Kick-off: boom arm for small mobile robots

Private robot builders and clubs want an arm for the remote-driven vehicles they already own. It is an electric six-axis boom that opens doors, works switches and fetches things. The operator watches through cameras and steers one joint at a time; there is no path computer. We build to order for single customers, about ten a year.

What it must do:
- Carry 3 kg at the tool face.
- Work 1 m out from its turning axis, from 0.3 m below the vehicle's top plate to 0.7 m above it.
- Push a tool straight ahead by at least 250 mm.
- Turn on its base without limit, bend the tool 40° up and down, and roll it through a full turn.
- Swing the tool sideways at 0.3 m/s at full reach.
- Stay where it is, loaded, when the power is cut, on slopes up to 10°.
- Weigh no more than 15 kg.
- Sweep no more than 350 mm behind the turning axis, where the camera mast stands.

What it meets:
- The vehicle's plate has six M6 holes on a 156 mm circle and a 120 mm opening in the middle. A cable with a 37-pole D-sub plug comes up through it.
- The supply is 24 V behind a 10 A fuse. Motor control stays in the vehicle.
- Tools have four M4 holes on a 34 mm square and take 24 V, 1 A, from a three-pole M8 plug.

Use is in dry rooms and dry yards, with dust but no rain.

Parts and shop time should stay under €6,000 an arm. We are a small machining shop with two people. Ten arms a year won't pay for moulds or castings, and our mill has three axes.

# The design

**What 3 kg costs at the shoulder**

The arm is at its worst low and stretched. With the upper arm 27° above level and the forearm 36° below, the tool face is 1.26 m from the shoulder. The payload gives 30 N × 1.26 m = 38 Nm. I allow another 50 Nm for the arm's own weight, so the shoulder must hold 88 Nm.

A counterweight inside the 350 mm tail would need 88 / (9.81 × 0.35) = 26 kg, which the 15 kg limit rules out. A gearmotor on the pivot needs a costly reducer: a 4 Nm worm unit would want another 22:1 behind it. A screw actuator on a lever does the job with turned parts and locks itself, so I choose that.

**Two identical actuators**

Each has a 150 mm stroke, a Tr12x2 screw and a 24 V planetary gearmotor of 1.5 Nm and 200 rpm. At about 30% screw efficiency, 2π × 0.3 × 1.5 Nm / 2 mm gives 1,400 N. The speed is 200 × 2 / 60 = 6.7 mm/s.

The shoulder actuator lies behind the pivot and pulls the boom up. Its lever is shortest, 70 mm, just where the load is worst: 88 Nm / 0.070 m = 1,260 N against 1,400 N. The upper arm moves from 27° to 95° above level.

The elbow actuator lies inside the upper arm and pushes on a yoke under the forearm. Its shortest lever is 97 mm, which gives about 135 Nm against an estimated 45 Nm. A weaker unit would do, but one design made twenty times a year is cheaper than two made ten times. The elbow opens from 52° to 117°.

A double-row angular contact bearing takes the thrust, so the gearhead sees only torque. Limit switches in series with the motor stop it at both ends. Diodes to let it drive off them again aren't in the model yet.

**Arms from flat plate**

Laser-cut plate needs no tooling. The upper arm is two 5 mm plates of 6061-T6, 72 mm wide, with 29 mm holes. The weakest section runs through the 15 mm hole for the elbow actuator's trunnion. There the pair has a section modulus of about 4,800 mm³, so even the full 88 Nm gives only 18 MPa, or 55 MPa at the hole's edge, against a fatigue strength of about 95 MPa. The thickness serves the pressed seats and stiffness more than strength.

The plates are pressed onto turned spools. Two 4 mm dowels at each end of a spool stop the plates from turning on it when the base drive twists the arm. The joints run on acetal bushes over 16 mm axles.

The forearm's plates straddle the upper arm at the elbow, with 122 mm between them, and close to 48 mm at the nose. Four 8° bends do this in one piece, so these plates are 5052-H32, which bends more safely than 6061-T6.

**A straight push with one switch**

An operator steering joint by joint can't coordinate two pivots into a straight line, so a long fixed forearm loses. The push gets its own axis of 300 mm. An 18 × 11 mm aluminium tube slides in a 25 × 22 mm stainless guide tube, driven by a Tr8x1.5 screw inside.

Fully out, the acetal piston and the bronze front bush are still 84 mm apart between centres. The tube carries 36 N at the tilt pin, 321 mm beyond the bush, and a little of its own weight: 12 Nm. On the section left by the keyway that is 12,000 × 9.1 / 3,630 = 30 MPa, under the same limit. A bronze key takes the roll torque.

**Bending the tool without a heavy wrist**

A tilt motor at the wrist would load every joint behind it. I put it on the forearm, where it drives a second screw and a rod above the slide. The difference between rod and slide travel tilts the wrist through a 33 mm crank.

At 45° the lever is 23 mm. The load is 30 N × 68 mm plus about 0.3 Nm for the wrist, or 2.3 Nm. That asks 100 N of a rod that gives about 220 N. The extension must push against this pull, about 50 N of friction and 22 N of weight uphill: 172 N against 255 N.

The price is that both motors must run together whenever the slide moves. The rod is geared for 16 mm/s against the slide's 13.7 mm/s so that it keeps up; the vehicle's motor control must pace it by encoder, which the buyer has yet to confirm. Stops at 47° keep the wrist coupled if one motor lags.

**Turning without limit**

Endless turning needs a slip ring on the axis, which leaves no room there for a motor. The motor rides on the 280 mm disc, with its shaft beyond the rim, and pulls itself round a fixed 100-tooth sprocket by chain, from one of 15 teeth. The worm unit's 20 rpm becomes 3 rpm, or 18°/s, and its 4 Nm becomes about 25 Nm after losses. On a 10° slope the arm asks 88 × sin 10° = 15 Nm. A bought slewing ring takes the tipping moment, about 90 Nm; its rating must be checked before ordering.

**Roll and the tool face**

A spur gearmotor of 1.2 Nm drives 26 teeth into 66, module 1, in acetal. The gears run open and dry, because grease would hold dust. That gives 2.7 Nm and 70°/s. The flange is stainless sheet. Its screws run into four headed steel bushes, pressed into the large gear from behind so that a pull on the tool seats them. Threads in the acetal would wear with frequent tool changes, and stripped ones could drop a 3 kg tool.

**How the pieces are made**

Ten sets a year means laser-cut plate, turned bar and three-axis milling. The tilt block and the nose block get both bores in one set-up. The nose and clamp blocks, the lugs and the wrist plate are acetal, which is light and good to run against. Motors, lead screws, bearings, slewing ring, slip ring, chain and connectors are bought.

**Getting the wires past five joints**

The D-sub socket under the sprocket feeds a 36-way slip ring, then keyed sockets on the deck. A 20-core trunk is tied before and after the shoulder and the elbow, so slack bows take the swing and the crimps stand still. A coiled lead follows the extension. Its cores cross the tilt joint loose, because the jacket is too stiff for so short a bow. That crossing is the harness's most exposed spot, and still needs a soft sleeve.

**Assembly and service**

The turntable is built first. The upper arm is closed round the elbow actuator and pinned to the turntable, and the shoulder actuator is hung behind it. The forearm and the wrist are built on the bench and pinned on last. Each actuator hangs on two trunnion bolts and one pin. The tool end comes off with one clipped pin, once its leads are freed.

**Check against the brief**

- 3 kg: not shown yet. The shoulder's worst place asks 1,260 N of 1,400 N, and about 1,290 N when the arm points up a 10° slope: 8% spare, on an assumed own weight and screw efficiency. The own-weight allowance is to be confirmed by weighing, and the actuator's pull on the bench; if they fall short, the shoulder needs a longer lever. The load's centre may lie about 60 mm in front of the tool face; beyond that, the extension can't push out against the tilt rod with the wrist bent to 45°.
- Reach: met. At 1 m out, the tool covers about 0.47 m below to 0.9 m above the vehicle's plate. The greatest radius is about 1.3 m.
- Straight push: met, 300 mm.
- Turning, bending and rolling: met, with endless turning, 45° each way and endless roll. The tool's M8 socket doesn't roll with the flange, so a wired tool's full turn stays open until the buyer allows a lead with enough slack.
- Sideways speed: met, 0.314 rad/s × 1.3 m = 0.41 m/s. Shoulder, elbow and extension are slow; a full extension takes 22 s.
- Holding without power: met on five axes by self-locking screws and worm. Roll is held only by gearhead friction, to be tested with an off-centre load; if it slips, the roll motor needs a brake.
- Mass: estimated at 12 to 13.3 kg, so met, to be weighed.
- Tail: met, about 295 mm at the motor's wires.
- Vehicle mounting: met. The six M6 bolts leave 13.8 mm below their first nuts for the plate and a second nut, and the D-sub socket faces the opening.
- Supply: met at rated load, 7.8 A for all motors plus 1 A for the tool. The current limits add up to more than 10 A, so stalling everything at once can blow the fuse; the vehicle's control must cap the sum.
- Tool face and plug: plug met, face missed. The roll shaft's pilot stands 1.5 mm proud of the flange, and must be cut to 3 mm. Tools use the flange's own four screw places, whose M4 threads are in the roll gear's steel bushes.
- Dry, dusty use: to be tested; only the actuators have rod seals, plain O-rings. The slide's front bush needs a wiper.
- €6,000: not costed; parts and shop hours are still to be added up. Screw actuators on levers, brushed gearmotors, flat plates and the shared actuator design serve it.

Play in the slide guides lets the tool face move about 1 mm each way at full extension. An operator on camera can correct that; a programmed arm could not.

design.py (build123d, millimetres) builds the pieces and their assembly, and ends with product, the parts list, where each made piece names the folder of its shop programs. Its other words: bodies: what moves as one, the first standing still; joins: how the copies of a body hold; joints: a tree, each at 0 in the pose drawn; stops: copies that meet at the end of a range; loops: pins that close a linkage; couples: gears, screws, belts and cables; cables: drawn only; order: each copy with the way it comes from, and how far; show: about six seconds of the product at work; stands: false if it is held, hung or bolted down; mounted: what a wall, door or bench holds; bends: pressed aside as the other moves; yearly: how many are made in a year; spec: the ratings, loads, sizes and flows of such a product; drives: what moves each axis; tools: tool points with their payload; tolerances: datums, sizes and fits that matter, by piece. Part 1 of 4:

FILE: design.py
"""A six-axis boom for a mobile robot. Turntable, shoulder, elbow, extension, wrist tilt and wrist roll."""

from math import acos, atan2, cos, degrees, dist, hypot, pi, radians, sin, sqrt, tan

from build123d import *


# Shop standards
PLATE = 5
EDGE, LEAD_IN = 0.4, 0.5  # chamfers on turned ends and bores, and at the mouth of a milled seat
RUN = 0.05  # play of a running fit, taken off the shaft
TIGHT, TIGHT_POM, TIGHT_PIN = 0.05, 0.08, 0.02  # interference of a turned press fit, of a large one in acetal, and of a ground pin
FLOAT, STACK_FLOAT = 0.1, 0.4  # end play between machined faces, and beside rolled plate
PITCH = {2.5: 0.45, 3: 0.5, 4: 0.7, 5: 0.8, 6: 1, 8: 1.25, 10: 0.75, 12: 1, 16: 1.5}  # M10, M12 and M16 are fine threads
CLEAR = {2.5: 2.9, 3: 3.4, 4: 4.5, 5: 5.5, 6: 6.6, 8: 8.4}
POCKET = {3: 6, 4: 7.5, 5: 9}  # counterbores for ISO 4762
SUNK = {3: 6.7, 4: 9, 5: 11.2}  # countersinks for ISO 10642
WASHER = {3: (3.2, 7, 0.5), 5: (5.3, 10, 1), 6: (6.4, 12, 1.6), 8: (8.4, 16, 1.6)}  # ISO 7089
SIDES = (1, -1)

UPPER_RISE, FORE_RISE, TILT_POSE = 46, -52.5, 37

# Turntable
SPROCKET_Z, SPROCKET_T, SPROCKET_TEETH, SPROCKET_BORE = 19, 2.5, 100, 22.5
CHAIN_PITCH, ROLLER_D, ROLLER_W, CHAIN_H, CHAIN_LEAF = 6, 4, 2.8, 5, 0.9  # ISO 606 roller chain 04
CHAIN_LINKS, DRIVE_TEETH, DRIVE_AZIMUTH = 120, 15, 121  # the chain wraps 122 degrees of the drive sprocket
DRIVE_HUB_L, DRIVE_SCREW_Z = 28, 23
SLEW_OUTLINE = [(21, 21, 6), (-21, 21, 6), (-31, -102, 8), (-12, -102, 8), (35, -52, 8), (35, -24, 8)]
SLEW_FLANGE_T, SLEW_BOSS_D, SLEW_BOSS_L, SLEW_SEAT_L, SLEW_RECESS = 6, 26, 20, 14, 18.5
SLEW_CLAMPS, TENSION, SLACKEN = [(27, -38), (-23, -86)], 8, 2
WORM_BOX, WORM_NOSE, WORM_HOLES, WORM_HOLES_Y, WORM_CAN, WORM_SHAFT = (40, 58, 36), 20, (28, 40), -7, (31, 57), (8, 15)
RING_D, RING_BODY, RING_RACE, RING_BORE, RING_H, RING_STEP = 172, 144, 128, 104, 16.5, 3
RACE_RIB, RACE_AT = 4, 8
BASE_PCD, BASE_BOLT_L, HUB_PCD, WINDOW_PCD, WINDOW_D = 156, 30, 116, 100, 42
DISC_D, DISC_T, DISC_BORE = 280, 4, 46
SLIP_D, SLIP_H, SLIP_SUNK, SLIP_FLANGE, SLIP_FLANGE_T, SLIP_PCD, SLIP_ROTOR = 22, 50, 9, 44, 2.5, 35, (8, 6)
HOME_R, HOME_AZIMUTH, HOME_MAGNET, HOME_GAP = 79, 45, (6, 3), 4.5  # the slew's home switch
RING_Z = SPROCKET_Z + SPROCKET_T
DISC_Z = RING_Z + RING_H + RING_STEP
DECK_Z = DISC_Z + DISC_T
FOOT_W, FOOT_L, FOOT_T, FOOT_X, FOOT_Y = 78, 104, 8, 77, -18
FOOT_BOLTS, CHEEK_SCREW_STEP = [(15, -19), (15, 19)], 35

# Shoulder. Places on a plate are (along the link, across it) from its pivot.
SHOULDER_Y, SHOULDER_H = -30, 48
CHEEK_T = 8
CHEEK_OUTLINE = [(37, -SHOULDER_H, 0), (37, 46, 34), (-100, 40, 20), (-80, -29, 10), (-62, -34, 6), (-58, -SHOULDER_H, 0)]
BRACKET_BOLTS, BRACKET_STRUT, SHOULDER_TRUNNION = [(-72, 18), (-58, -18)], (-208, -29), (-242, 13)
BRACKET_OUTLINE = [(-62, 30, 10), (-292, 28, 26), (-272, -46, 34), (-170, -44, 60), (-42, -29, 10)]
BRACKET_HOLES, BRACKET_BUSH = [(-115, -3), (-160, -3)], 10

# Upper arm and the two main pivots
UPPER_L, UPPER_W, UPPER_IN, HEAD_R = 555, 72, 43, 39
UPPER_OUT = UPPER_IN + PLATE
UPPER_HOLE, UPPER_FIRST, UPPER_STEP, UPPER_HOLES, UPPER_ROW = 29, 78, 45, 10, 22.5
UPPER_STATIONS = [UPPER_FIRST + (k + 0.5) * UPPER_STEP for k in range(UPPER_HOLES - 1)]
UPPER_STRUTS = [(UPPER_STATIONS[k], UPPER_ROW) for k in (0, 4, 8)]
ELBOW_TRUNNION, CROSS_BAR = (UPPER_STATIONS[1], -UPPER_ROW), (200, 25)
STRUT_D, STRUT_THREAD = 14, 14
FORK_IN = 61  # inner faces of the cheeks and of the forearm's head
AXLE_D, AXLE_THREAD, BUSH_D, BUSH_L = 16, 26, 20, 16
SPOOL_D, SPOOL_FLANGE, SPOOL_RIM, SPOOL_CONE, SPOOL_SPIGOT, SPOOL_BORE = 26, 42, 4, 8, 24, 17
SPOOL_DOWEL, SPOOL_DOWEL_PCD, SPOOL_DOWEL_IN = (4, 10), 32, 5.3  # two at each end of a spool keep the plates from turning on it when the slew twists the arm
THRUST_D, THRUST_RECESS, THRUST_WEB = 74, 62, 4
PIN_D, CROSS_D, CROSS_HUB, CROSS_HUB_L, CAP_D, CAP_T = 12, 42, 22, 4, 42, 8
SLEEVE_D, SLEEVE_L, AXLE_SEAT_L = 12, 12.4, 8  # hollow steel pins in the ends of the axles and in the actuators' side bars
TRUNNION_D, TRUNNION_FLANGE = 15, 20

# Linear actuator. Stations run along its axis from the rearmost trunnion hole.
STROKE, CLOSED, OVERRUN = 150, 296, 4  # the overrun lies between a limit switch and the hard stop
BAR_W, BAR_T, BAR_FROM, BAR_TO, BAR_HOLES, BAR_SCREW_Y = 25, 10, -12, 168, (0, 25, 104, 128, 152), 6.5
BLOCK_W, BLOCK_H, BLOCK_AT, BLOCK_L, BLOCK_BORE, BLOCK_R = 56, 50, 42, 38, 24, 3
BLOCK_SCREWS = (42, 36)
GROMMET, GROMMET_AT, LEAD_WAY, LEAD_WAY_AT = (8, 5.5, 5), 30, 6, (10, 14)  # the limit switches' four wires
BARREL_D, BARREL_BORE, BARREL_L, SPIGOT_L, BARREL_SCREWS = 50, 46, 186, 8, (30, 150, 270)
BARREL_SEAT = 46.4  # both ends are bored, as the tube's own bore strays by 0.3
BARREL_AT, SPIGOT_D = BLOCK_AT + BLOCK_L, BARREL_SEAT - FLOAT
FRONT_CAP_T, SEAL_CORD, SEAL_GROOVE = 5, 1.5, (22.4, 2)
BIG_MOTOR_D, BIG_GEAR_L, BIG_CAN_L, ENCODER_L, BIG_PILOT, BIG_PCD, BIG_SHAFT_L = 36, 26, 50, 10, 19, 28, 16
PUSH_D, PUSH_BORE, PUSH_AT, PUSH_L, PUSH_THREAD, PUSH_TAP = 20, 14.5, 82, 199, 16, 22
PUSH_SEAT, PUSH_SEAT_L, CARRIER_D, CARRIER_L, CARRIER_FLAT, CARRIER_HUB, CARRIER_HUB_FLAT = 18.6, 20, 45.4, 8, 11, 23.4, 7
CARRIER_ROD_D, CARRIER_ROD_R, CARRIER_ROD_ANGLE, CARRIER_ROD_SEAT = 4, 17, 330, 6
EYE_W, EYE_END, EYE_BEVEL, EYE_SHANK, EYE_RELIEF, EYE_RELIEF_D = 16, 11, 4, 19, 3, 13.8
BOARD_W, BOARD_T, BOARD_Y = 23.2, 1.6, 18
SWITCH, SWITCH_LEVER, SWITCH_AT, SWITCH_Y = (5.8, 6, 12.8), (4, 0.15, 3), (14.6, 171.2), 8.4  # surface-mount snap switch
WIRE_PADS_AT, WIRE_STEP, WIRE_ROWS = 22, 4.6, (1.5, -3.5)

# Screw drives. Stations run from the motor's face; bearing is bore, outside, width
BIG = dict(shaft=8, screw=12, lead=2, bearing=(12, 28, 12), start=3, seat=12.5, end=32, hub=18, collar=19, ring=23, ring_at=PLATE, set_screw=(4, 5), set_at=8, socket=18.5, tail=(8, 12))
SMALL = dict(shaft=6, screw=8, lead=1.5, bearing=(10, 19, 7), start=2.5, seat=9, end=22.5, hub=15, collar=15, ring=16, ring_at=0, set_screw=(3, 4), set_at=5.3, socket=13.5, tail=(5, 8))
COLLAR_L, SPANNER = 6, 1  # each spanner flat is that deep
FLAT, TIP_L = 0.5, 6
BIG_FACE = BLOCK_AT - PLATE
BIG_NUT = (20, 4, 16)  # flange diameter and length, threaded length

# Spur gearmotor of extension, tilt and roll
GEARHEAD_D, GEARHEAD_FLANGE, GEARHEAD_HOLES, SHAFT_OFFSET, EXTEND_GEARHEAD_L, TILT_GEARHEAD_L, SLOW_GEARHEAD_L = 40, 5, 32, 9, 20, 32, 42
CAN_D, CAN_L, BOSS_D, BOSS_L, SHORT_SHAFT, LONG_SHAFT = 28, 42, 12, 2, 12, 24

# Forearm. Stations run from the elbow.
FORE_L, FORE_W, FORE_TIP_W, FORE_TIP_FROM = 437, 72, 50, 406
JOGGLE_AT, JOGGLE_ANGLE, TAPER_AT, TAPER_ANGLE, BEND_R = 42, 8, 156, 8, 8
WAIST_IN, NOSE_IN = 57, 24
FORE_HOLE, FORE_FIRST, FORE_STEP, FORE_HOLES, FORE_ROW, FORE_SMALL = 29, 26, 45.5, 5, 22.5, 7  # along the taper
FORE_SPARE, SIDE_SCREW_AT = [(98, 0), (-24, 0)], 17
TUBE_Y, ROD_Y = 0, 29
YOKE_AT, YOKE_T, YOKE_EYE_Y, YOKE_DOWEL_Y, YOKE_DOWEL, YOKE_DOWEL_IN = 134, 20, -45, 8, (4, 14), 9.5
DIAMOND_SHANK, DIAMOND_LAND, DIAMOND_W = 5, 1.2, 3  # the lower pin at each end of the yoke: its shank is shut in behind the plate, and its head relieved
YOKE_TOP, YOKE_END_LOW, YOKE_LOW, YOKE_SLOT_TOP, YOKE_LUG_W, YOKE_LUG_LOW, YOKE_DIP_W = 12, -20, -33, -31, 40, -55, 60
MOUNT_W, MOUNT_LOW, MOUNT_SCREWS, MOTOR_GRIP = 42, -27, [(-14, -20), (14, -20)], 14
EXTEND_FACE, TUBE_AT = 107, YOKE_AT - YOKE_T / 2
TILT_FACE, TILT_BLOCK_T, WING_W, WING_H = 182, 18, 60, 28
SIDE_AT, SIDE_L, SIDE_H, SIDE_R, WING_SCREW_AT, WING_SCREW_Y, WING_SCREW_GRIP = 162, 33, 58, 12, 188, 8, 16
NOSE_AT, NOSE_CROWN, NOSE_SCREWS, NOSE_PLUG_AT = 398, 4, [(s, t) for s in (405, 420) for t in (-16, 16)], 402
NOSE_CHANNEL_X, NOSE_CHANNEL_Y, NOSE_CHANNEL_W = -10, -20.5, 5  # open below; it grips the wrist's lead
CLAMP_AT, CLAMP_T, CLAMP_TOP, CLAMP_SCREW_Y, SLIT = 461, 14, 43, -20, 1.5
ROD_LEAD_IN, TUBE_PILOT_L, DOG = 17, 5, (2.5, 1.2, 16)
SENSOR_D, SENSOR_THREAD, SENSOR_L, SENSOR_X, MAGNET = 4, 12, 28, -16.5, (4, 2)

# Extension and tilt rod
EXTENSION = 300
GUIDE_D, GUIDE_BORE, GUIDE_SEAT, GUIDE_END = 25, 22, 22.4, 550  # cold-drawn cylinder tube, within 0.08 inside and outside
CLAMP_BORE, NOSE_BORE, PISTON_D = GUIDE_D + 0.1, GUIDE_D + 0.15, GUIDE_BORE - 0.3
FRONT_BUSH_L, FRONT_BUSH_LIP = 34, 3
KEY_W, KEY_H, KEY_L, KEY_DEPTH, KEY_SCREW_STEP, KEY_HOLE = 6, 3.8, 28, 2.2, 16, 3.1
SLIDE_D, SLIDE_BORE, SLIDE_AT, SLIDE_END, SLIDE_SEAT, NUT_THREAD, PISTON_L = 18, 11, 140, 567, 16, 12, 20
SLIDE_NUT, TILT_NUT = (18, 4, 16), (12.6, 24, 12)
END_AT, END_H, END_PIN, END_PIN_AT = 556, 24, (4, 26), 561.5
POST_L, POST_W, POST_TOP = 8, 8, 20.8
GUIDE_PIN_D, GUIDE_PIN_Y = 5, 17
ROD_D, ROD_BORE, ROD_AT, ROD_END, TILT_SCREW_END = 14, 11, 233, 548, 575
HEAD_W, HEAD_LOW, HEAD_TOP, HEAD_AT, HEAD_L, HEAD_SCREW_AT, HEAD_GROOVE = 18, -16, 13, 535, 30, 8, 3
HEAD_LUG_L, HEAD_RELIEF, POST_PLAY, ROD_NOTCH, ROD_NOTCH_W = 7, 5, 0.3, 0.6, 5.4

# Wrist. Stations run from the tilt pin toward the flange.
TILT_AT, TILT_PIN_D, TILT_SWING, CRANK, ROLL_Y = 574, 8, 45, 33, 10
TILT_STOP = 47  # the tilt head meets a stop on the slide at this angle, up and down
CRANK_TIP, CRANK_COLLAR, CRANK_SHANK, CRANK_SEAT_L, CRANK_ROLLER = 5, 12, 9, 8.5, 9
ROLL_HOME, TOOL_SOCKET, TOOL_WAY, WRIST_CLIP = (0, -27), (8, 8, 10), (-12, 3.5), (29.5, -31.5)
TOOL_PITCH, TOOL_TAP, TOOL_CORE = 1, 10, 14.5  # M8 x 1 for a socket to IEC 61076-2-104; the core hole stops short of the bearings' seats
LUG_IN, LUG_T, LUG_SCREW_Y = 14, 10, 18
WRIST_AT, WRIST_T = 36, 12
LUG_OUTLINE = [(WRIST_AT, -18, 0), (WRIST_AT, 46, 0), (25, 46, 2), (21, 38, 4), (13, 38, 4), (10, 44, 4), (-11, 44, 8), (-13, -12, 12)]
WRIST_OUTLINE = [(-26, -36, 4), (33, -36, 20), (78, -23, 5), (78, 23, 5), (33, 36, 20), (-26, 36, 4)]
MODULE, GEAR_TEETH, PINION_TEETH, BACKLASH = 1, 66, 26, 0.1
GEAR_W, GEAR_GAP, PINION_W, PINION_HUB, PINION_HUB_L = 16, 1, 10, 20, 6
PINION_BUSH_D, PINION_BUSH_L = 13, 14
ROLL_BEARING, ROLL_BODY, ROLL_COLLAR, ROLL_COLLAR_T, ROLL_PILOT, ROLL_PILOT_L = (8, 16, 5), 10.5, 20, 2, 13, 4.5
FLANGE_W, FLANGE_T, FLANGE_R, FLANGE_HOLES = 46, 3, 5, 34
TOOL_BUSH_D, TOOL_BUSH_HEAD = 7, (10, 2)
GEAR_AT = WRIST_AT + WRIST_T + GEAR_GAP
FLANGE_AT = GEAR_AT + GEAR_W
PINION_X = MODULE * (GEAR_TEETH + PINION_TEETH) / 2

# Harness
POLE, SOCKET_H, SOCKET_L, SOCKET_PROUD, PLUG_L, LATCH = 3, 7, 17, 6, 7, 0.5  # two-row crimp connectors of 3 mm pitch
PANEL_T, DECK_PANEL, DECK_PANEL_Y, DECK_PANEL_SCREWS = 2, (36, 19, 54, 68), 68, [(47, -22), (47, 22)]  # top, height, length, width
DECK_SOCKETS = {"shoulder": (6, 24, 0), "elbow": (6, 9, -21), "slew": (6, 24, 22), "slew home": (2, 24, -22), "trunk": (20, 9, 13)}  # poles, and place on the panel
FORE_PANEL, FORE_PANEL_SCREWS = [(68, 23, 3), (143, 23, 3), (143, 56, 3), (68, 56, 3)], [(129, 39), (139, 39)]
TONGUE_FROM, TONGUE_STEP_AT, TONGUE_RISE, TONGUE_LIP, TONGUE_Y, TONGUE_W, TONGUE_NECK, PANEL_TIE_AT = 40, 62, 13, 9, 37, 12, 8, 51  # the forearm panel's hold for the trunk
FORE_SOCKETS = {"extension": (6, 80, 32), "tilt": (6, 100, 32), "slide in": (2, 114, 47), "slide out": (2, 101, 47), "wrist": (10, 82, 47)}
DSUB_FLANGE, DSUB_SHELL, DSUB_BODY, DSUB_SCREWS, DSUB_HOLE, DSUB_Y = (69.3, 12.5, 1), (55.4, 8.3, 6), (57.7, 10.7, 8), 63.5, 3.1, 31  # D-sub, size C
TRUNK_D, ACTUATOR_LEAD_D, SLEW_LEAD_D, WRIST_LEAD_D, LOOM_D, THIN_LEAD_D = 8.3, 5.5, 5, 5.2, 2.6, 2
TIE_BASE, TIE_T, TIE_W, TIE_BAND, CLIP_W, CLIP_ARM = 12, 1, 5, 0.8, 8, 10  # cable tie on a pad, and screwed clip
END_CLIP_X, END_CLIP_AT, JACKET_END = -1, 560.5, 569  # the coiled lead's clip under the tube end

UP = (Align.CENTER, Align.CENTER, Align.MIN)
DOWN = (Align.CENTER, Align.CENTER, Align.MAX)


# ---------------------------------------------------------------- sketches and features

def outline(corners):
    """A plate's outline through (x, y, radius) corners."""
    with BuildSketch(mode=Mode.PRIVATE) as sketch:
        Polygon(*[c[:2] for c in corners], align=None)
        for x, y, r in corners:
            if r:
                fillet(sketch.vertices().sort_by_distance((x, y, 0))[0], r)
    face = sketch.face()
    return face if face.normal_at().Z > 0 else -face


def section(outside, inside=None, edge=EDGE):
    """Half section of a turned piece from z = 0, as (diameter, to z) steps; outer corners are chamfered."""
    def steps(rows):
        return [p for (d, z), z0 in zip(rows, [0, *(z for _, z in rows)]) for p in ((d / 2, z0), (d / 2, z))]
    corners = steps(outside) + steps(inside or [(0, outside[-1][1])])[::-1]
    points = []
    for before, here, after in zip(corners[-1:] + corners, corners, corners[1:] + corners[:1]):
        a, b = Vector(*here) - Vector(*before), Vector(*after) - Vector(*here)
        if here[0] and edge and a.cross(b).Z > 0 and min(a.length, b.length) > 2.2 * edge:
            points += [Vector(*here) - a.normalized() * edge, Vector(*here) + b.normalized() * edge]
        else:
            points.append(Vector(*here))
    return Plane.XZ * Face(Wire.make_polygon(points))


def mouth(point, way):
    """The place of a hole that opens at the point and looks that way."""
    return Plane(point, z_dir=way).location


def tapped(size, depth):
    """A blind tapped hole, drilled two and a half pitches deeper than its thread."""
    Cylinder(size / 2, depth, align=DOWN, mode=Mode.SUBTRACT)
    Cylinder((size - PITCH[size]) / 2, depth + 2.5 * PITCH[size], align=DOWN, mode=Mode.SUBTRACT)


def bored(d, depth):
    Cylinder(d / 2, depth, align=DOWN, mode=Mode.SUBTRACT)


def lead_in(d):
    Cone(d / 2, d / 2 + LEAD_IN, LEAD_IN, align=DOWN, mode=Mode.SUBTRACT)


def spanner_flats(d, length):
    with Locations(*[(side * (d - SPANNER), 0) for side in SIDES]):
        Box(d, d, length, align=UP, mode=Mode.SUBTRACT)


def seam(d):
    """The joint of a bought unit's end cap."""
    with BuildSketch(Plane.XZ, mode=Mode.PRIVATE) as groove, Locations((d / 2, 0)):
        Rectangle(2 * EDGE, EDGE)
    add(revolve(groove.sketch, Axis.Z, mode=Mode.PRIVATE), mode=Mode.SUBTRACT)


def polar(r, angle):
    return r * cos(radians(angle)), r * sin(radians(angle))


def square(w, h=None, at=(0, 0)):
    return [(at[0] + i * w / 2, at[1] + j * (h or w) / 2) for i in SIDES for j in SIDES]


def circle_of(pcd, count, first=0):
    return [polar(pcd / 2, first + 360 * k / count) for k in range(count)]


def pitch_radius(teeth):
    return CHAIN_PITCH / 2 / sin(pi / teeth)


def sprocket_outline(teeth):
    """Roller seats and flanks for the 04 chain; a seat lies on +X."""
    r, step, seat, seat_half, tip_half = pitch_radius(teeth), 360 / teeth, ROLLER_D / 2 + 0.1, 62 - 90 / teeth, 0.35
    low = Vector(r - seat * cos(radians(seat_half)), seat * sin(radians(seat_half)))
    top = Vector(r + 1.3, -tip_half).rotate(Axis.Z, step / 2)
    low_before, top_before, top_next = Vector(low.X, -low.Y), Vector(top.X, -top.Y), Vector(r + 1.3, tip_half).rotate(Axis.Z, step / 2)
    gap = [Edge.make_line(top_before, low_before), Edge.make_three_point_arc(low_before, (r - seat, 0), low), Edge.make_line(low, top), Edge.make_line(top, top_next)]
    return Face(Wire([e.rotate(Axis.Z, k * step) for k in range(teeth) for e in gap]))


def gear_outline(teeth):
    """Involute teeth of 20 degrees; a tooth lies on +X."""
    pitch = MODULE * teeth / 2
    base, tip, root = pitch * cos(radians(20)), pitch + MODULE, pitch - 1.25 * MODULE
    involute = lambda r: tan(acos(base / max(r, base))) - acos(base / max(r, base))
    half = lambda r: degrees((pi * MODULE / 2 - BACKLASH) / (2 * pitch) + involute(pitch) - involute(r))
    rise, fall = ([Vector(*polar(r, way * half(r))) for r in (root, pitch, tip)] for way in (-1, 1))
    tooth = [Edge.make_three_point_arc(*rise), Edge.make_line(rise[2], fall[2]), Edge.make_three_point_arc(*fall[::-1]), Edge.make_line(fall[0], rise[0].rotate(Axis.Z, 360 / teeth))]
    return Face(Wire([e.rotate(Axis.Z, 360 * k / teeth) for k in range(teeth) for e in tooth]))


# ---------------------------------------------------------------- turntable

def chain_run(centres):
    """Half the angle of wrap on the drive sprocket, and the links that lie on it, on one strand and on the large sprocket."""
    step = pitch_radius(SPROCKET_TEETH) - pitch_radius(DRIVE_TEETH)
    wrap = degrees(acos(step / centres))
    return wrap, DRIVE_TEETH * wrap / 180, sqrt(centres**2 - step**2) / CHAIN_PITCH, SPROCKET_TEETH * (1 - wrap / 180)


def chain_centres():
    """The centre distance at which the chain is taut."""
    low, high = pitch_radius(SPROCKET_TEETH), DISC_D
    while high - low > 1e-6:
        _, small, strand, large = chain_run(middle := (low + high) / 2)
        low, high = (middle, high) if small + 2 * strand + large < CHAIN_LINKS else (low, middle)
    return low


DRIVE_R = chain_centres()
slew_drive = Rot(0, 0, DRIVE_AZIMUTH) * Pos(DRIVE_R, 0)
SLEW_AXIS, SLEW_HOME = polar(DRIVE_R, DRIVE_AZIMUTH), polar(HOME_R, HOME_AZIMUTH)
SLEW_SCREWS, SLEW_SLOTS = square(*WORM_HOLES, at=(0, WORM_HOLES_Y)), [(x, y + SLACKEN - TENSION / 2) for x, y in SLEW_CLAMPS]
deck_panel = Pos(0, DECK_PANEL_Y) * Rot(0, 0, 90)


def chain_pins():
    """Roller centres, with the drive sprocket on +X."""
    wrap, small, strand, _ = chain_run(DRIVE_R)
    leave, meet = Vector(DRIVE_R, 0) + Vector(*polar(pitch_radius(DRIVE_TEETH), wrap)), Vector(*polar(pitch_radius(SPROCKET_TEETH), wrap))
    half = []
    for k in range(CHAIN_LINKS // 2 + 1):
        if k < small / 2:
            half.append(Vector(DRIVE_R, 0) + Vector(*polar(pitch_radius(DRIVE_TEETH), 360 * k / DRIVE_TEETH)))
        elif k < small / 2 + strand:
            half.append(leave + (meet - leave) * ((k - small / 2) / strand))
        else:
            half.append(Vector(*polar(pitch_radius(SPROCKET_TEETH), 180 - 360 * (CHAIN_LINKS / 2 - k) / SPROCKET_TEETH)))
    return half + [Vector(p.X, -p.Y) for p in half[-2:0:-1]]


def make_chain():
    pins = chain_pins()
    links = [Pos((a + b) / 2) * Rot(0, 0, degrees(atan2((b - a).Y, (b - a).X))) for a, b in zip(pins, pins[1:] + pins[:1])]
    with BuildPart() as chain:
        with BuildSketch() as rollers, Locations(*pins):
            Circle(ROLLER_D / 2)
        extrude(rollers.sketch, ROLLER_W / 2 + 2 * CHAIN_LEAF + 0.4, both=True)
        for layer in (0, 1):
            with BuildSketch(Plane.XY.offset(ROLLER_W / 2 + layer * CHAIN_LEAF), Plane.XY.offset(-ROLLER_W / 2 - (layer + 1) * CHAIN_LEAF)), Locations(*links[layer::2]):
                SlotCenterToCenter(CHAIN_PITCH, CHAIN_H - 0.4 * layer)
            extrude(amount=CHAIN_LEAF)
    return chain.part


BASE_BOLTS, HUB_HOLES = circle_of(BASE_PCD, 6, -DRIVE_AZIMUTH), circle_of(HUB_PCD, 8, 22.5)
DISC_SCREWS = [(x, y) for x, y in HUB_HOLES if abs(x) < abs(y)]  # the ring's two front holes lie under the feet and stay empty
FOOT_SCREWS = [(HUB_HOLES[0][0] - FOOT_X, side * (FOOT_Y - HUB_HOLES[0][1])) for side in SIDES]  # the rear one reaches the slewing ring


DSUB_HOLES = [(side * DSUB_SCREWS / 2, 0) for side in SIDES]


def make_sprocket():
    with BuildPart() as sprocket:
        extrude(sprocket_outline(SPROCKET_TEETH), SPROCKET_T)
        Hole(SPROCKET_BORE / 2)
        with Locations(*BASE_BOLTS):
            Hole(CLEAR[6] / 2)
        with Locations(*circle_of(WINDOW_PCD, 6, 180 - DRIVE_AZIMUTH)[:4]):
            Hole(WINDOW_D / 2)
        with Locations(*circle_of(SLIP_PCD, 3)):
            Hole(2.5 / 2)  # M2.5 for the slip ring
        with BuildSketch() as cut_out, Locations(Rot(0, 0, -DRIVE_AZIMUTH) * Pos(0, DSUB_Y)):  # the base's socket and its M3 screw locks
            RectangleRounded(DSUB_BODY[0] + 0.5, DSUB_BODY[1] + 0.5, 2)
            with Locations(*DSUB_HOLES):
                Circle(3 / 2)
        extrude(cut_out.sketch, SPROCKET_T, mode=Mode.SUBTRACT)
    return sprocket.part


def make_drive_sprocket():  # its hub runs in a bush, which keeps the chain's pull off the gearhead
    with BuildPart() as sprocket:
        extrude(sprocket_outline(DRIVE_TEETH), SPROCKET_T)
        Cylinder((AXLE_D - RUN) / 2, DRIVE_HUB_L, align=UP)
        chamfer(sprocket.edges().sort_by(Axis.Z)[-1], EDGE)
        Hole(WORM_SHAFT[0] / 2)
        with Locations(mouth((0, AXLE_D / 2, DRIVE_SCREW_Z), (0, 1, 0))):
            bored(5, AXLE_D / 2)
    return sprocket.part


SLEW_ACCESS = (*polar(1, DRIVE_AZIMUTH + 90), 0)


def make_slew_mount():  # holds motor, bush and drive sprocket beyond the disc's rim; its slots tension the chain
    with BuildPart() as mount:
        with BuildSketch():
            add(outline(SLEW_OUTLINE))
            with Locations(*SLEW_SLOTS):
                SlotCenterToCenter(TENSION, CLEAR[5], rotation=90, mode=Mode.SUBTRACT)
        extrude(amount=SLEW_FLANGE_T)
        Cylinder(SLEW_BOSS_D / 2, SLEW_BOSS_L, align=DOWN)
        Hole((BOSS_D + 0.1) / 2)
        with Locations(mouth((0, 0, -SLEW_BOSS_L), (0, 0, -1))):
            bored(SLEW_RECESS, SLEW_BOSS_L + SLEW_FLANGE_T - BOSS_L - 1)
            bored(BUSH_D, SLEW_SEAT_L)
            lead_in(BUSH_D)
        with Locations(*[mouth((x, y, 0), (0, 0, -1)) for x, y in SLEW_SCREWS]):
            CounterSinkHole(CLEAR[4] / 2, SUNK[4] / 2, counter_sink_angle=90)
        with Locations(mouth(Vector(SLEW_ACCESS) * SLEW_BOSS_D / 2 + Vector(0, 0, SPROCKET_Z + DRIVE_SCREW_Z - DECK_Z), SLEW_ACCESS)):  # reaches the set screw
            bored(CLEAR[5], SLEW_BOSS_D / 2)
    return mount.part


def make_fixed_ring():
    with BuildPart() as ring:
        revolve(section([(RING_D, BASE_BOLT_L - RING_Z), (RING_BODY, RING_H)], [(RING_RACE + 0.4, RACE_AT - RUN), (RING_RACE + 2 * RACE_RIB + FLOAT, RACE_AT + RACE_RIB + RUN), (RING_RACE + 0.4, RING_H)]), Axis.Z)
        with Locations(*BASE_BOLTS):
            Hole(CLEAR[6] / 2)
    return ring.part


def make_turning_ring():
    with BuildPart() as ring:
        revolve(section([(RING_RACE, RACE_AT - RING_STEP), (RING_RACE + 2 * RACE_RIB, RACE_AT + RACE_RIB - RING_STEP), (RING_RACE, RING_H)], [(RING_BORE, RING_H)]), Axis.Z)
        with Locations(*[(x, y, RING_H) for x, y in HUB_HOLES]):
            tapped(5, 12)
    return ring.part


def make_slip_stator():
    with BuildPart() as stator:
        revolve(section([(SLIP_D, SLIP_SUNK), (SLIP_FLANGE, SLIP_SUNK + SLIP_FLANGE_T), (SLIP_D, SLIP_H)], [(0, SLIP_H - 2 * SLIP_ROTOR[1]), (SLIP_D - 8, SLIP_H - SLIP_ROTOR[1]), (SLIP_ROTOR[0] + 0.1, SLIP_H)], 0), Axis.Z)
        with Locations(*circle_of(SLIP_PCD, 3)):
            Hole(CLEAR[2.5] / 2)
    return stator.part


def make_slip_rotor():
    with BuildPart() as rotor:
        revolve(section([(SLIP_D - 8.1, SLIP_ROTOR[1] - FLOAT), (SLIP_ROTOR[0], 3 * SLIP_ROTOR[1])]), Axis.Z)
    return rotor.part


def on_feet(*points):
    return [(side * (FOOT_X + x), FOOT_Y + y) for side in SIDES for x, y in points]


def make_disc():
    with BuildPart() as disc:
        Cylinder(DISC_D / 2, DISC_T, align=UP)
        Hole(DISC_BORE / 2)  # passes the slip ring
        with Locations(*DISC_SCREWS, *on_feet(FOOT_SCREWS[1])):
            Hole(CLEAR[5] / 2)
        with Locations(*[mouth((x, y, 0), (0, 0, -1)) for x, y in on_feet(FOOT_SCREWS[0])]):  # sunk to pass over the fixed ring
            CounterSinkHole(CLEAR[5] / 2, SUNK[5] / 2, counter_sink_angle=90)
        with Locations(SLEW_AXIS), Locations(*SLEW_CLAMPS):
            Hole(CLEAR[5] / 2)
        with Locations(*on_feet(*FOOT_BOLTS)):
            Hole(CLEAR[8] / 2)
        with Locations(deck_panel), Locations(*DECK_PANEL_SCREWS):
            Hole(3 / 2)  # M3
        with Locations(SLEW_HOME):
            Hole(SENSOR_D / 2)  # M4 for the home switch
    return disc.part


CHEEK_SCREWS = [(FORK_IN + CHEEK_T / 2 - FOOT_X, k * CHEEK_SCREW_STEP) for k in (-1, 0, 1)]


def make_foot():
    with BuildPart() as foot:
        with BuildSketch():
            RectangleRounded(FOOT_W, FOOT_L, 2)
        extrude(amount=FOOT_T)
        with Locations(*FOOT_BOLTS):
            Hole(CLEAR[8] / 2)
        with Locations(*FOOT_SCREWS):
            Hole(CLEAR[5] / 2)
        with Locations(*[mouth((x, y, 0), (0, 0, -1)) for x, y in CHEEK_SCREWS]):
            CounterSinkHole(CLEAR[5] / 2, SUNK[5] / 2, counter_sink_angle=90)
    return foot.part


def make_cheek():
    with BuildPart() as cheek:
        extrude(outline(CHEEK_OUTLINE), CHEEK_T)
        Hole(SLEEVE_D / 2)
        with Locations(*BRACKET_BOLTS):
            Hole(BRACKET_BUSH / 2)
        with Locations(*[mouth((SHOULDER_Y - FOOT_Y - y, -SHOULDER_H, CHEEK_T / 2), (0, -1, 0)) for _, y in CHEEK_SCREWS]):
            tapped(5, 14)
    return cheek.part


def make_bracket():
    with BuildPart() as bracket:
        extrude(outline(BRACKET_OUTLINE), PLATE)
        with Locations(*BRACKET_BOLTS):
            Hole(BRACKET_BUSH / 2)
        with Locations(BRACKET_STRUT):
            Hole(CLEAR[6] / 2)
        with Locations(*BRACKET_HOLES):
            Hole(UPPER_HOLE / 2)
        with Locations(SHOULDER_TRUNNION):
            Hole(TRUNNION_D / 2)
    return bracket.part


def make_bracket_spacer():
    return sleeve(STRUT_D, BRACKET_BUSH + 0.2, FORK_IN - UPPER_OUT - FLOAT)


def hollow_pin(flange_d, d, length, size):
    """Locates two pieces and takes their shear; its flange is the washer of the bolt that runs through it."""
    bore, _, flange = WASHER[size]
    with BuildPart() as pin:
        revolve(section([(flange_d, flange), (d - RUN, flange + length)], [(bore, flange + length)], 0.3), Axis.Z)
    return pin.part


def make_bracket_bush():
    return hollow_pin(STRUT_D, BRACKET_BUSH, CHEEK_T + FORK_IN - UPPER_IN - 2 * STACK_FLOAT, 6)


# ---------------------------------------------------------------- upper arm and pivots

PIVOTS = [(0, 0), (UPPER_L, 0)]
SPOOL_DOWEL_HOLES = circle_of(SPOOL_DOWEL_PCD, 2)
UPPER_DOWELS = [(s + x, t + y) for s, t in PIVOTS for x, y in SPOOL_DOWEL_HOLES]


def make_upper_plate():
    with BuildPart() as plate:
        with BuildSketch():
            Rectangle(UPPER_L, UPPER_W, align=(Align.MIN, Align.CENTER))
            with Locations((0, 0), (UPPER_L, 0)):
                Circle(HEAD_R)
        extrude(amount=PLATE)
        with Locations((0, 0), (UPPER_L, 0)):
            Hole(SPOOL_SPIGOT / 2)
        with Locations(*UPPER_DOWELS):
            Hole((SPOOL_DOWEL[0] - TIGHT_PIN) / 2)
        with Locations(*[(UPPER_FIRST + k * UPPER_STEP, 0) for k in range(UPPER_HOLES)]):
            Hole(UPPER_HOLE / 2)
        with Locations(*[(s, side * UPPER_ROW) for s in UPPER_STATIONS for side in SIDES if dist((s, side * UPPER_ROW), CROSS_BAR) > PIN_D]):
            Hole(CLEAR[6] / 2)
        with Locations(CROSS_BAR):
            Hole(PIN_D / 2)
        with Locations(ELBOW_TRUNNION):
            Hole(TRUNNION_D / 2)
    return plate.part


def tie_rod(d, length, size, depth):
    """A round bar, tapped at both ends."""
    with BuildPart() as rod:
        revolve(section([(d, length)]), Axis.Z)
        with Locations(mouth((0, 0, 0), (0, 0, -1)), (0, 0, length)):
            tapped(size, depth)
    return rod.part


def make_strut():
    return tie_rod(STRUT_D, 2 * UPPER_IN, 6, STRUT_THREAD + 2)


AXLE_L = 2 * FORK_IN - FLOAT


def make_axle():  # a pivot sleeve draws each end into line with the fork
    with BuildPart() as axle:
        revolve(section([(AXLE_D - RUN, AXLE_L)], [(SLEEVE_D, AXLE_SEAT_L), (0, AXLE_L - AXLE_SEAT_L), (SLEEVE_D, AXLE_L)]), Axis.Z)
        with Locations(mouth((0, 0, 0), (0, 0, -1)), (0, 0, AXLE_L)):
            tapped(8, AXLE_THREAD)
    return axle.part


def make_pivot_sleeve():  # in a side bar it is the trunnion's journal
    return hollow_pin(WASHER[8][1], SLEEVE_D, SLEEVE_L, 8)


def make_cross_pin():
    return tie_rod(PIN_D - RUN, 2 * UPPER_OUT, 6, STRUT_THREAD)


def make_spool():
    length, cone_at = 2 * UPPER_OUT, PLATE + SPOOL_RIM
    waist = [(SPOOL_FLANGE / 2, cone_at), (SPOOL_FLANGE / 2, length - cone_at), (SPOOL_D / 2, length - cone_at - SPOOL_CONE), (SPOOL_D / 2, cone_at + SPOOL_CONE)]
    with BuildPart() as spool:
        revolve(section([(SPOOL_SPIGOT + TIGHT, PLATE), (SPOOL_FLANGE, length - PLATE), (SPOOL_SPIGOT + TIGHT, length)], [(BUSH_D, BUSH_L), (SPOOL_BORE, length - BUSH_L), (BUSH_D, length)]), Axis.Z)
        with BuildSketch(Plane.XZ):
            Polygon(*waist, align=None)
        revolve(axis=Axis.Z, mode=Mode.SUBTRACT)
        with Locations(*[mouth((x, y, z), (0, 0, side)) for x, y in SPOOL_DOWEL_HOLES for z, side in zip((length - PLATE, PLATE), SIDES)]):
            bored(SPOOL_DOWEL[0] - TIGHT_PIN, SPOOL_DOWEL_IN)
    return spool.part


def sleeve(d, bore, length, edge=EDGE):
    with BuildPart() as ring:
        revolve(section([(d, length)], [(bore, length)], edge), Axis.Z)
    return ring.part


def make_pivot_bush():  # its bore closes by the press
    return sleeve(BUSH_D + TIGHT_POM, AXLE_D + TIGHT_POM + RUN, BUSH_L)


def make_thrust_disc():
    length = FORK_IN - UPPER_OUT - STACK_FLOAT
    with BuildPart() as disc:
        revolve(section([(THRUST_D, length)], [(AXLE_D + 0.1, THRUST_WEB), (THRUST_RECESS, length)]), Axis.Z)
    return disc.part


def make_cap():
    return sleeve(CAP_D, CLEAR[6], CAP_T, 0.8)


def make_cross_spacer():
    length = UPPER_IN - EYE_W / 2 - FLOAT
    with BuildPart() as spacer:
        revolve(section([(CROSS_HUB, CROSS_HUB_L), (CROSS_D, length)], [(PIN_D + 0.1, length)]), Axis.Z)
    return spacer.part


BAR_OUT = BLOCK_W / 2 + BAR_T
TRUNNION_OUT = UPPER_OUT + STACK_FLOAT


def make_trunnion_bush():  # pressed into the plate from inside; its bore closes by the press
    length = UPPER_OUT - BAR_OUT - FLOAT
    with BuildPart() as bush:
        revolve(section([(TRUNNION_FLANGE, length - PLATE), (TRUNNION_D + TIGHT, length)], [(SLEEVE_D + TIGHT, length)]), Axis.Z)
    return bush.part


# ---------------------------------------------------------------- screw drives, with z = 0 on the motor's face

def collar_at(drive):
    return drive["seat"] + drive["bearing"][2]


def tail_at(drive):
    return drive["end"] - drive["tail"][1]


def coupling(drive):
    """Takes the motor's shaft at one end and the screw's threaded tail at the other. It is the thrust bearing's journal, and its nose is threaded for the collar."""
    journal, z0 = drive["bearing"][0], drive["start"]
    length = drive["end"] - z0
    with BuildPart() as part:
        revolve(section([(drive["hub"], drive["seat"] - 1 - z0), (journal + 2.4, drive["seat"] - z0), (journal, length)], [(drive["tail"][0], length)], 0.3), Axis.Z)
        with Locations(mouth((0, 0, 0), (0, 0, -1))):
            bored(drive["shaft"], drive["socket"] - z0)
            lead_in(drive["shaft"])
        with Locations(mouth((0, drive["hub"] / 2, drive["set_at"] - z0), (0, 1, 0))):
            bored(drive["set_screw"][0], drive["hub"] / 2)
    return part.part


def lock_collar(drive):
    """A round nut that clamps the bearing's inner ring."""
    journal = drive["bearing"][0]
    with BuildPart() as part:
        revolve(section([(journal + 2.6, 1), (drive["collar"], COLLAR_L)], [(journal, COLLAR_L)], 0.3), Axis.Z)
        spanner_flats(drive["collar"], COLLAR_L)
    return part.part


def spacer_ring(drive):
    return sleeve(drive["bearing"][1] - 0.1, drive["ring"], drive["seat"] - drive["ring_at"], 0.3)


def tip_bush(bore, size):
    """Centres the screw's tip in the push tube, and stops the nut from running off."""
    with BuildPart() as bush:
        revolve(section([(bore - 0.2, TIP_L)]), Axis.Z)
        with Locations((0, 0, TIP_L)):
            CounterSinkHole(CLEAR[size] / 2, SUNK[size] / 2, counter_sink_angle=90)
    return bush.part


def lead_screw(drive, length, tip_size=None):
    """Rolled trapezoidal screw, bought with its ends machined; length is from the motor's face."""
    z0 = tail_at(drive)
    with BuildPart() as screw:
        revolve(section([drive["tail"], (drive["screw"], length - z0)]), Axis.Z)
        if tip_size:
            with Locations((0, 0, length - z0)):
                tapped(tip_size, 10)
    return screw.part


def lead_nut(drive, nut, thread):
    """Bronze nut with a flange and an outside thread."""
    flange_d, flange_l, shank = nut
    with BuildPart() as part:
        revolve(section([(flange_d, flange_l), (thread, flange_l + shank)], [(drive["screw"] + RUN, flange_l + shank)]), Axis.Z)
        spanner_flats(flange_d, min(flange_l, 10))
    return part.part


def make_actuator_coupling():
    return coupling(BIG)


def make_actuator_collar():
    return lock_collar(BIG)


def make_actuator_ring():
    return spacer_ring(BIG)


def make_actuator_tip():
    return tip_bush(PUSH_BORE, 4)


def make_spindle_coupling():
    return coupling(SMALL)


def make_spindle_collar():
    return lock_collar(SMALL)


def make_spindle_ring():
    return spacer_ring(SMALL)


def make_spindle_tip():
    return tip_bush(SLIDE_BORE, 3)


# ---------------------------------------------------------------- linear actuator

ACTUATOR_TIP_AT = PUSH_AT + BIG_NUT[2] + STROKE + OVERRUN
BAR_SCREW_AT = BLOCK_AT + BLOCK_L / 2
CARRIER_ROD, CARRIER_ROD_L = polar(CARRIER_ROD_R, CARRIER_ROD_ANGLE), BARREL_L - 2 * (SPIGOT_L - CARRIER_ROD_SEAT + STACK_FLOAT)
CARRIER_HUB_L = PUSH_SEAT_L - CARRIER_L - FLOAT


def barrel_mouths(z, d=BARREL_D):
    return [mouth((*polar(d / 2, a), z), (*polar(1, a), 0)) for a in BARREL_SCREWS]


def make_motor_plate():
    with BuildPart() as plate:
        with BuildSketch():
            RectangleRounded(BLOCK_W, BLOCK_H, BLOCK_R)
        extrude(amount=PLATE)
        Hole(BIG_PILOT / 2)
        with Locations(*square(*BLOCK_SCREWS)):
            Hole(CLEAR[4] / 2)
        with Locations(*[(x, y, PLATE) for x, y in circle_of(BIG_PCD, 4, 45)]):
            CounterSinkHole(CLEAR[3] / 2, SUNK[3] / 2, counter_sink_angle=90)
    return plate.part


def make_grommet():
    d, bore, length = GROMMET
    with BuildPart() as grommet:
        revolve(section([(d + 2, 1), (d, 1 + length)], [(bore, 1 + length)], 0), Axis.Z)
    return grommet.part


def make_drive_block():
    with BuildPart() as block:
        with BuildSketch():
            RectangleRounded(BLOCK_W, BLOCK_H, BLOCK_R)
        extrude(amount=BLOCK_L)
        with BuildSketch(Plane.XY.offset(BLOCK_L)):  # spigot for the barrel, with a flat for the switch board
            Circle(SPIGOT_D / 2)
            split(bisect_by=Plane.ZX.offset(BOARD_Y), keep=Keep.BOTTOM)
        extrude(amount=SPIGOT_L)
        Hole(BLOCK_BORE / 2)
        with Locations(mouth((LEAD_WAY_AT[0], BLOCK_H / 2, GROMMET_AT), (0, 1, 0))):  # the wires go in from above and out through the spigot
            bored(GROMMET[0], BLOCK_H / 2 - LEAD_WAY_AT[1] + 1)
        with Locations((0, 0, BLOCK_L + SPIGOT_L)):
            with Locations(LEAD_WAY_AT):
                bored(LEAD_WAY, BLOCK_L + SPIGOT_L - GROMMET_AT)
            with Locations(CARRIER_ROD):
                bored(CARRIER_ROD_D + FLOAT, CARRIER_ROD_SEAT)
        with Locations(mouth((0, 0, 0), (0, 0, -1))):
            bored(BIG["bearing"][1], collar_at(BIG) - PLATE)
            lead_in(BIG["bearing"][1])
            with Locations(*square(*BLOCK_SCREWS)):
                bored(4, 11)
                bored(4 - PITCH[4], BLOCK_L)
        with Locations(*[mouth((x, y, BAR_SCREW_AT - BLOCK_AT), (x, 0, 0)) for x, y in square(BLOCK_W, 2 * BAR_SCREW_Y)]):
            tapped(5, 10.5)
        with Locations(*barrel_mouths(BLOCK_L + SPIGOT_L / 2, BARREL_SEAT)):
            tapped(3, 7)
    return block.part


def make_side_bar():
    with BuildPart() as bar:
        with BuildSketch(), Locations(((BAR_FROM + BAR_TO) / 2, 0)):
            RectangleRounded(BAR_TO - BAR_FROM, BAR_W, 2)
        extrude(amount=BAR_T)
        with Locations(*[(s, 0) for s in BAR_HOLES]):
            Hole(8 / 2)  # M8 anchor points
        with Locations(*[(s, 0, BAR_T) for s in BAR_HOLES[:2]]):  # seats for a pivot sleeve
            bored(SLEEVE_D, BAR_OUT + SLEEVE_L - TRUNNION_OUT)
        with Locations(*[(BAR_SCREW_AT, side * BAR_SCREW_Y, BAR_T) for side in SIDES]):
            CounterBoreHole(CLEAR[5] / 2, POCKET[5] / 2, 5)
    return bar.part


def make_barrel():
    with BuildPart() as barrel:
        revolve(section([(BARREL_D, BARREL_L)], [(BARREL_SEAT, SPIGOT_L + 1), (BARREL_BORE, BARREL_L - SPIGOT_L - 1), (BARREL_SEAT, BARREL_L)]), Axis.Z)
        with Locations(*barrel_mouths(SPIGOT_L / 2), *barrel_mouths(BARREL_L - SPIGOT_L / 2)):
            bored(CLEAR[3], 5)
    return barrel.part


def make_front_cap():
    length = SPIGOT_L + FRONT_CAP_T
    with BuildPart() as cap:
        revolve(section([(SPIGOT_D, SPIGOT_L), (BARREL_D, length)], [(PUSH_D + 0.2, length)]), Axis.Z)
        with Locations((0, 0, SPIGOT_L + FRONT_CAP_T / 2)):
            Cylinder(SEAL_GROOVE[0] / 2, SEAL_GROOVE[1], mode=Mode.SUBTRACT)
        with Locations((0, BOARD_Y, 0)):
            Box(BARREL_D, BARREL_D, SPIGOT_L, align=(Align.CENTER, Align.MIN, Align.MIN), mode=Mode.SUBTRACT)
        with Locations(*barrel_mouths(SPIGOT_L / 2, BARREL_SEAT)):
            tapped(3, 7)
        with Locations(mouth((*CARRIER_ROD, 0), (0, 0, -1))):
            bored(CARRIER_ROD_D + FLOAT, CARRIER_ROD_SEAT)
    return cap.part


def make_push_tube():
    with BuildPart() as tube:
        revolve(section([(PUSH_SEAT - FLOAT, PUSH_SEAT_L), (PUSH_D, PUSH_L)], [(PUSH_BORE, PUSH_L)]), Axis.Z)
        with Locations(mouth((0, 0, 0), (0, 0, -1)), (0, 0, PUSH_L)):
            bored(PUSH_THREAD, PUSH_TAP)
    return tube.part


def make_carrier():  # the push tube turns freely in it, and the carrier rod keeps its flat under the limit switches
    length = PUSH_SEAT_L - 2 * FLOAT
    with BuildPart() as carrier:
        revolve(section([(CARRIER_HUB, CARRIER_HUB_L), (CARRIER_D, length)], [(PUSH_SEAT, length)], 0.2), Axis.Z)
        split(bisect_by=Plane.ZX.offset(CARRIER_FLAT), keep=Keep.BOTTOM)
        with Locations((0, CARRIER_HUB_FLAT)):
            Box(CARRIER_D, CARRIER_D, CARRIER_HUB_L, align=(Align.CENTER, Align.MIN, Align.MIN), mode=Mode.SUBTRACT)
        with Locations(CARRIER_ROD):
            Hole((CARRIER_ROD_D + 0.5) / 2)
    return carrier.part


def make_carrier_rod():
    with BuildPart() as rod:
        revolve(section([(CARRIER_ROD_D, CARRIER_ROD_L)]), Axis.Z)
    return rod.part


EYE_NECK = CLOSED - PUSH_AT - PUSH_L

def make_rod_eye():
    length = EYE_SHANK + EYE_NECK + EYE_END
    with BuildPart() as eye:
        revolve(section([(PUSH_THREAD, EYE_SHANK - EYE_RELIEF), (EYE_RELIEF_D, EYE_SHANK), (PUSH_D, length)], edge=0), Axis.Z)
        chamfer(eye.edges().sort_by(Axis.Z)[-1], EYE_BEVEL)
        chamfer(eye.edges().sort_by(Axis.Z)[0], 1)
        with Locations(*[(side * (EYE_W + PUSH_D) / 2, 0, EYE_SHANK) for side in SIDES]):
            Box(PUSH_D, PUSH_D, length, align=UP, mode=Mode.SUBTRACT)
        with Locations(mouth((0, 0, EYE_SHANK + EYE_NECK), (1, 0, 0))):
            Hole(PIN_D / 2)
    return eye.part


BOARD_L = BARREL_L - 2 * FLOAT


def make_switch_board():
    with BuildPart() as board:
        Box(BOARD_L, BOARD_W, BOARD_T, align=(Align.MIN, Align.CENTER, Align.MIN))
    return board.part


def make_switch():
    with BuildPart() as switch:
        Box(SWITCH[2], SWITCH[0], SWITCH[1], align=UP)
    return switch.part


def make_switch_lever():
    (width, strip, lift), half, top = SWITCH_LEVER, SWITCH[2] / 2, SWITCH[1]
    with BuildPart() as lever:
        with BuildSketch(Plane.XZ):
            Polygon((-half, top), (2 - half, top), (half, top + lift), (half, top + lift + strip), (2 - half, top + strip), (-half, top + strip), align=None)
        extrude(amount=width / 2, both=True)
    return lever.part


# ---------------------------------------------------------------- forearm

JOGGLE_END = JOGGLE_AT + (FORK_IN - WAIST_IN) / tan(radians(JOGGLE_ANGLE))
TAPER_END = TAPER_AT + (WAIST_IN - NOSE_IN) / tan(radians(TAPER_ANGLE))
FORE_LINE = [(-HEAD_R, FORK_IN), (JOGGLE_AT, FORK_IN), (JOGGLE_END, WAIST_IN), (TAPER_AT, WAIST_IN), (TAPER_END, NOSE_IN), (FORE_L, NOSE_IN)]
FORE_BENDS = [-JOGGLE_ANGLE, JOGGLE_ANGLE, -TAPER_ANGLE, TAPER_ANGLE]  # outward is positive
taper = Pos(TAPER_AT, 0, WAIST_IN) * Rot(0, TAPER_ANGLE, 0)  # on the plate's inner face
NOSE_OUTLINE = [(FORE_TIP_FROM, -FORE_W / 2, 0), (FORE_L, -FORE_TIP_W / 2, 2), (FORE_L, FORE_TIP_W / 2, 2), (FORE_TIP_FROM, FORE_W / 2, 0)]
FORE_PLAIN_HOLES = {
    SLEEVE_D: [(0, 0)],
    CLEAR[6]: [(YOKE_AT, 0), *FORE_SPARE],
    CLEAR[5]: NOSE_SCREWS,
    YOKE_DOWEL[0]: [(YOKE_AT, side * YOKE_DOWEL_Y) for side in SIDES],
}
FORE_TAPER_HOLES = {
    FORE_HOLE: [(FORE_FIRST + k * FORE_STEP, 0) for k in range(FORE_HOLES)],
    FORE_SMALL: [(FORE_FIRST + (k + 0.5) * FORE_STEP, side * FORE_ROW) for k in range(FORE_HOLES - 1) for side in SIDES],
    CLEAR[5]: [(SIDE_SCREW_AT, side * FORE_ROW) for side in SIDES],
}


def make_forearm_plate():
    shifts = [0, *(PLATE * tan(radians(a / 2)) for a in (JOGGLE_ANGLE, JOGGLE_ANGLE, TAPER_ANGLE, TAPER_ANGLE)), 0]
    inner = [(s, x, 0 if not a else BEND_R + PLATE * (a > 0)) for (s, x), a in zip(FORE_LINE, [0, *FORE_BENDS, 0])]
    outer = [(s + shift, x + PLATE, 0 if not a else BEND_R + PLATE * (a < 0)) for (s, x), a, shift in zip(FORE_LINE, [0, *FORE_BENDS, 0], shifts)]
    with BuildPart() as plate:
        extrude(Plane.XZ * outline(inner + outer[::-1]), HEAD_R + 1, both=True)
        with BuildSketch():
            add(outline([(0, FORE_W / 2, 0), (0, -FORE_W / 2, 0), *NOSE_OUTLINE]))
            Circle(HEAD_R)
        extrude(amount=2 * FORK_IN, mode=Mode.INTERSECT)
        for frame, pattern in ((Pos(), FORE_PLAIN_HOLES), (taper, FORE_TAPER_HOLES)):
            for d, places in pattern.items():
                with Locations(frame), Locations(*places):
                    Hole(d / 2)
    return plate.part


def make_yoke():
    """Crosses the forearm under the guide tube, and takes the elbow actuator's eye."""
    fork, notch = EYE_W / 2 + FLOAT, GUIDE_D / 2 + 0.5
    half = [(fork, YOKE_SLOT_TOP, 3.5), (fork, YOKE_LUG_LOW + 1, 0), (fork + 1, YOKE_LUG_LOW, 0), (YOKE_LUG_W / 2, YOKE_LUG_LOW, 0), (YOKE_LUG_W / 2, YOKE_LOW, 4), (WAIST_IN, YOKE_END_LOW, 0), (WAIST_IN, YOKE_TOP, 0), (YOKE_DIP_W / 2, YOKE_TOP, 4), (notch, YOKE_TOP / 2, 0), (notch, TUBE_Y, 0)]
    with BuildPart() as yoke:
        extrude(outline(half + [(-x, y, r) for x, y, r in half[::-1]]), YOKE_T)
        with Locations((0, TUBE_Y)):
            Hole(notch)
        with Locations((SENSOR_X, TUBE_Y)):  # M4 for the rear reed switch
            Hole(SENSOR_D / 2)
        with Locations(*[mouth((-x, YOKE_TOP, s - TUBE_AT), (0, 1, 0)) for s, x in FORE_PANEL_SCREWS]):
            tapped(3, 7)
        with Locations(mouth((0, YOKE_EYE_Y, YOKE_T / 2), (1, 0, 0))):
            Hole(PIN_D / 2)
        with Locations(*[mouth((x, y, 0), (0, 0, -1)) for x, y in MOUNT_SCREWS]):
            tapped(5, 11)
        with Locations(*[mouth((side * WAIST_IN, 0, YOKE_T / 2), (side, 0, 0)) for side in SIDES]):
            tapped(6, 14)
        for y, d, spare in ((YOKE_DOWEL_Y, YOKE_DOWEL[0], 2), (-YOKE_DOWEL_Y, DIAMOND_SHANK, 0.15)):
            with Locations(*[mouth((side * WAIST_IN, y, YOKE_T / 2), (side, 0, 0)) for side in SIDES]):
                bored(d - TIGHT_PIN, YOKE_DOWEL_IN + spare)
    return yoke.part


CLIP = {6: (12, 0.7), 9: (18.5, 1.1)}  # DIN 6799, by the groove's diameter
PIN_HEAD_T, YOKE_CLIP, TILT_CLIP = 2, 9, 6


def clevis_pin(d, grip, groove):
    """A headed pin with a groove for an E-clip."""
    clip_at = PIN_HEAD_T + grip + FLOAT
    with BuildPart() as pin:
        revolve(section([(d + 4, PIN_HEAD_T), (d - RUN, clip_at + CLIP[groove][1] + 2.5)]), Axis.Z)
        with BuildSketch(Plane.XZ), Locations((groove / 2, clip_at)):
            Rectangle(d, CLIP[groove][1] + RUN, align=Align.MIN)
        revolve(axis=Axis.Z, mode=Mode.SUBTRACT)
    return pin.part


def make_yoke_pin():
    return clevis_pin(PIN_D, YOKE_LUG_W, YOKE_CLIP)
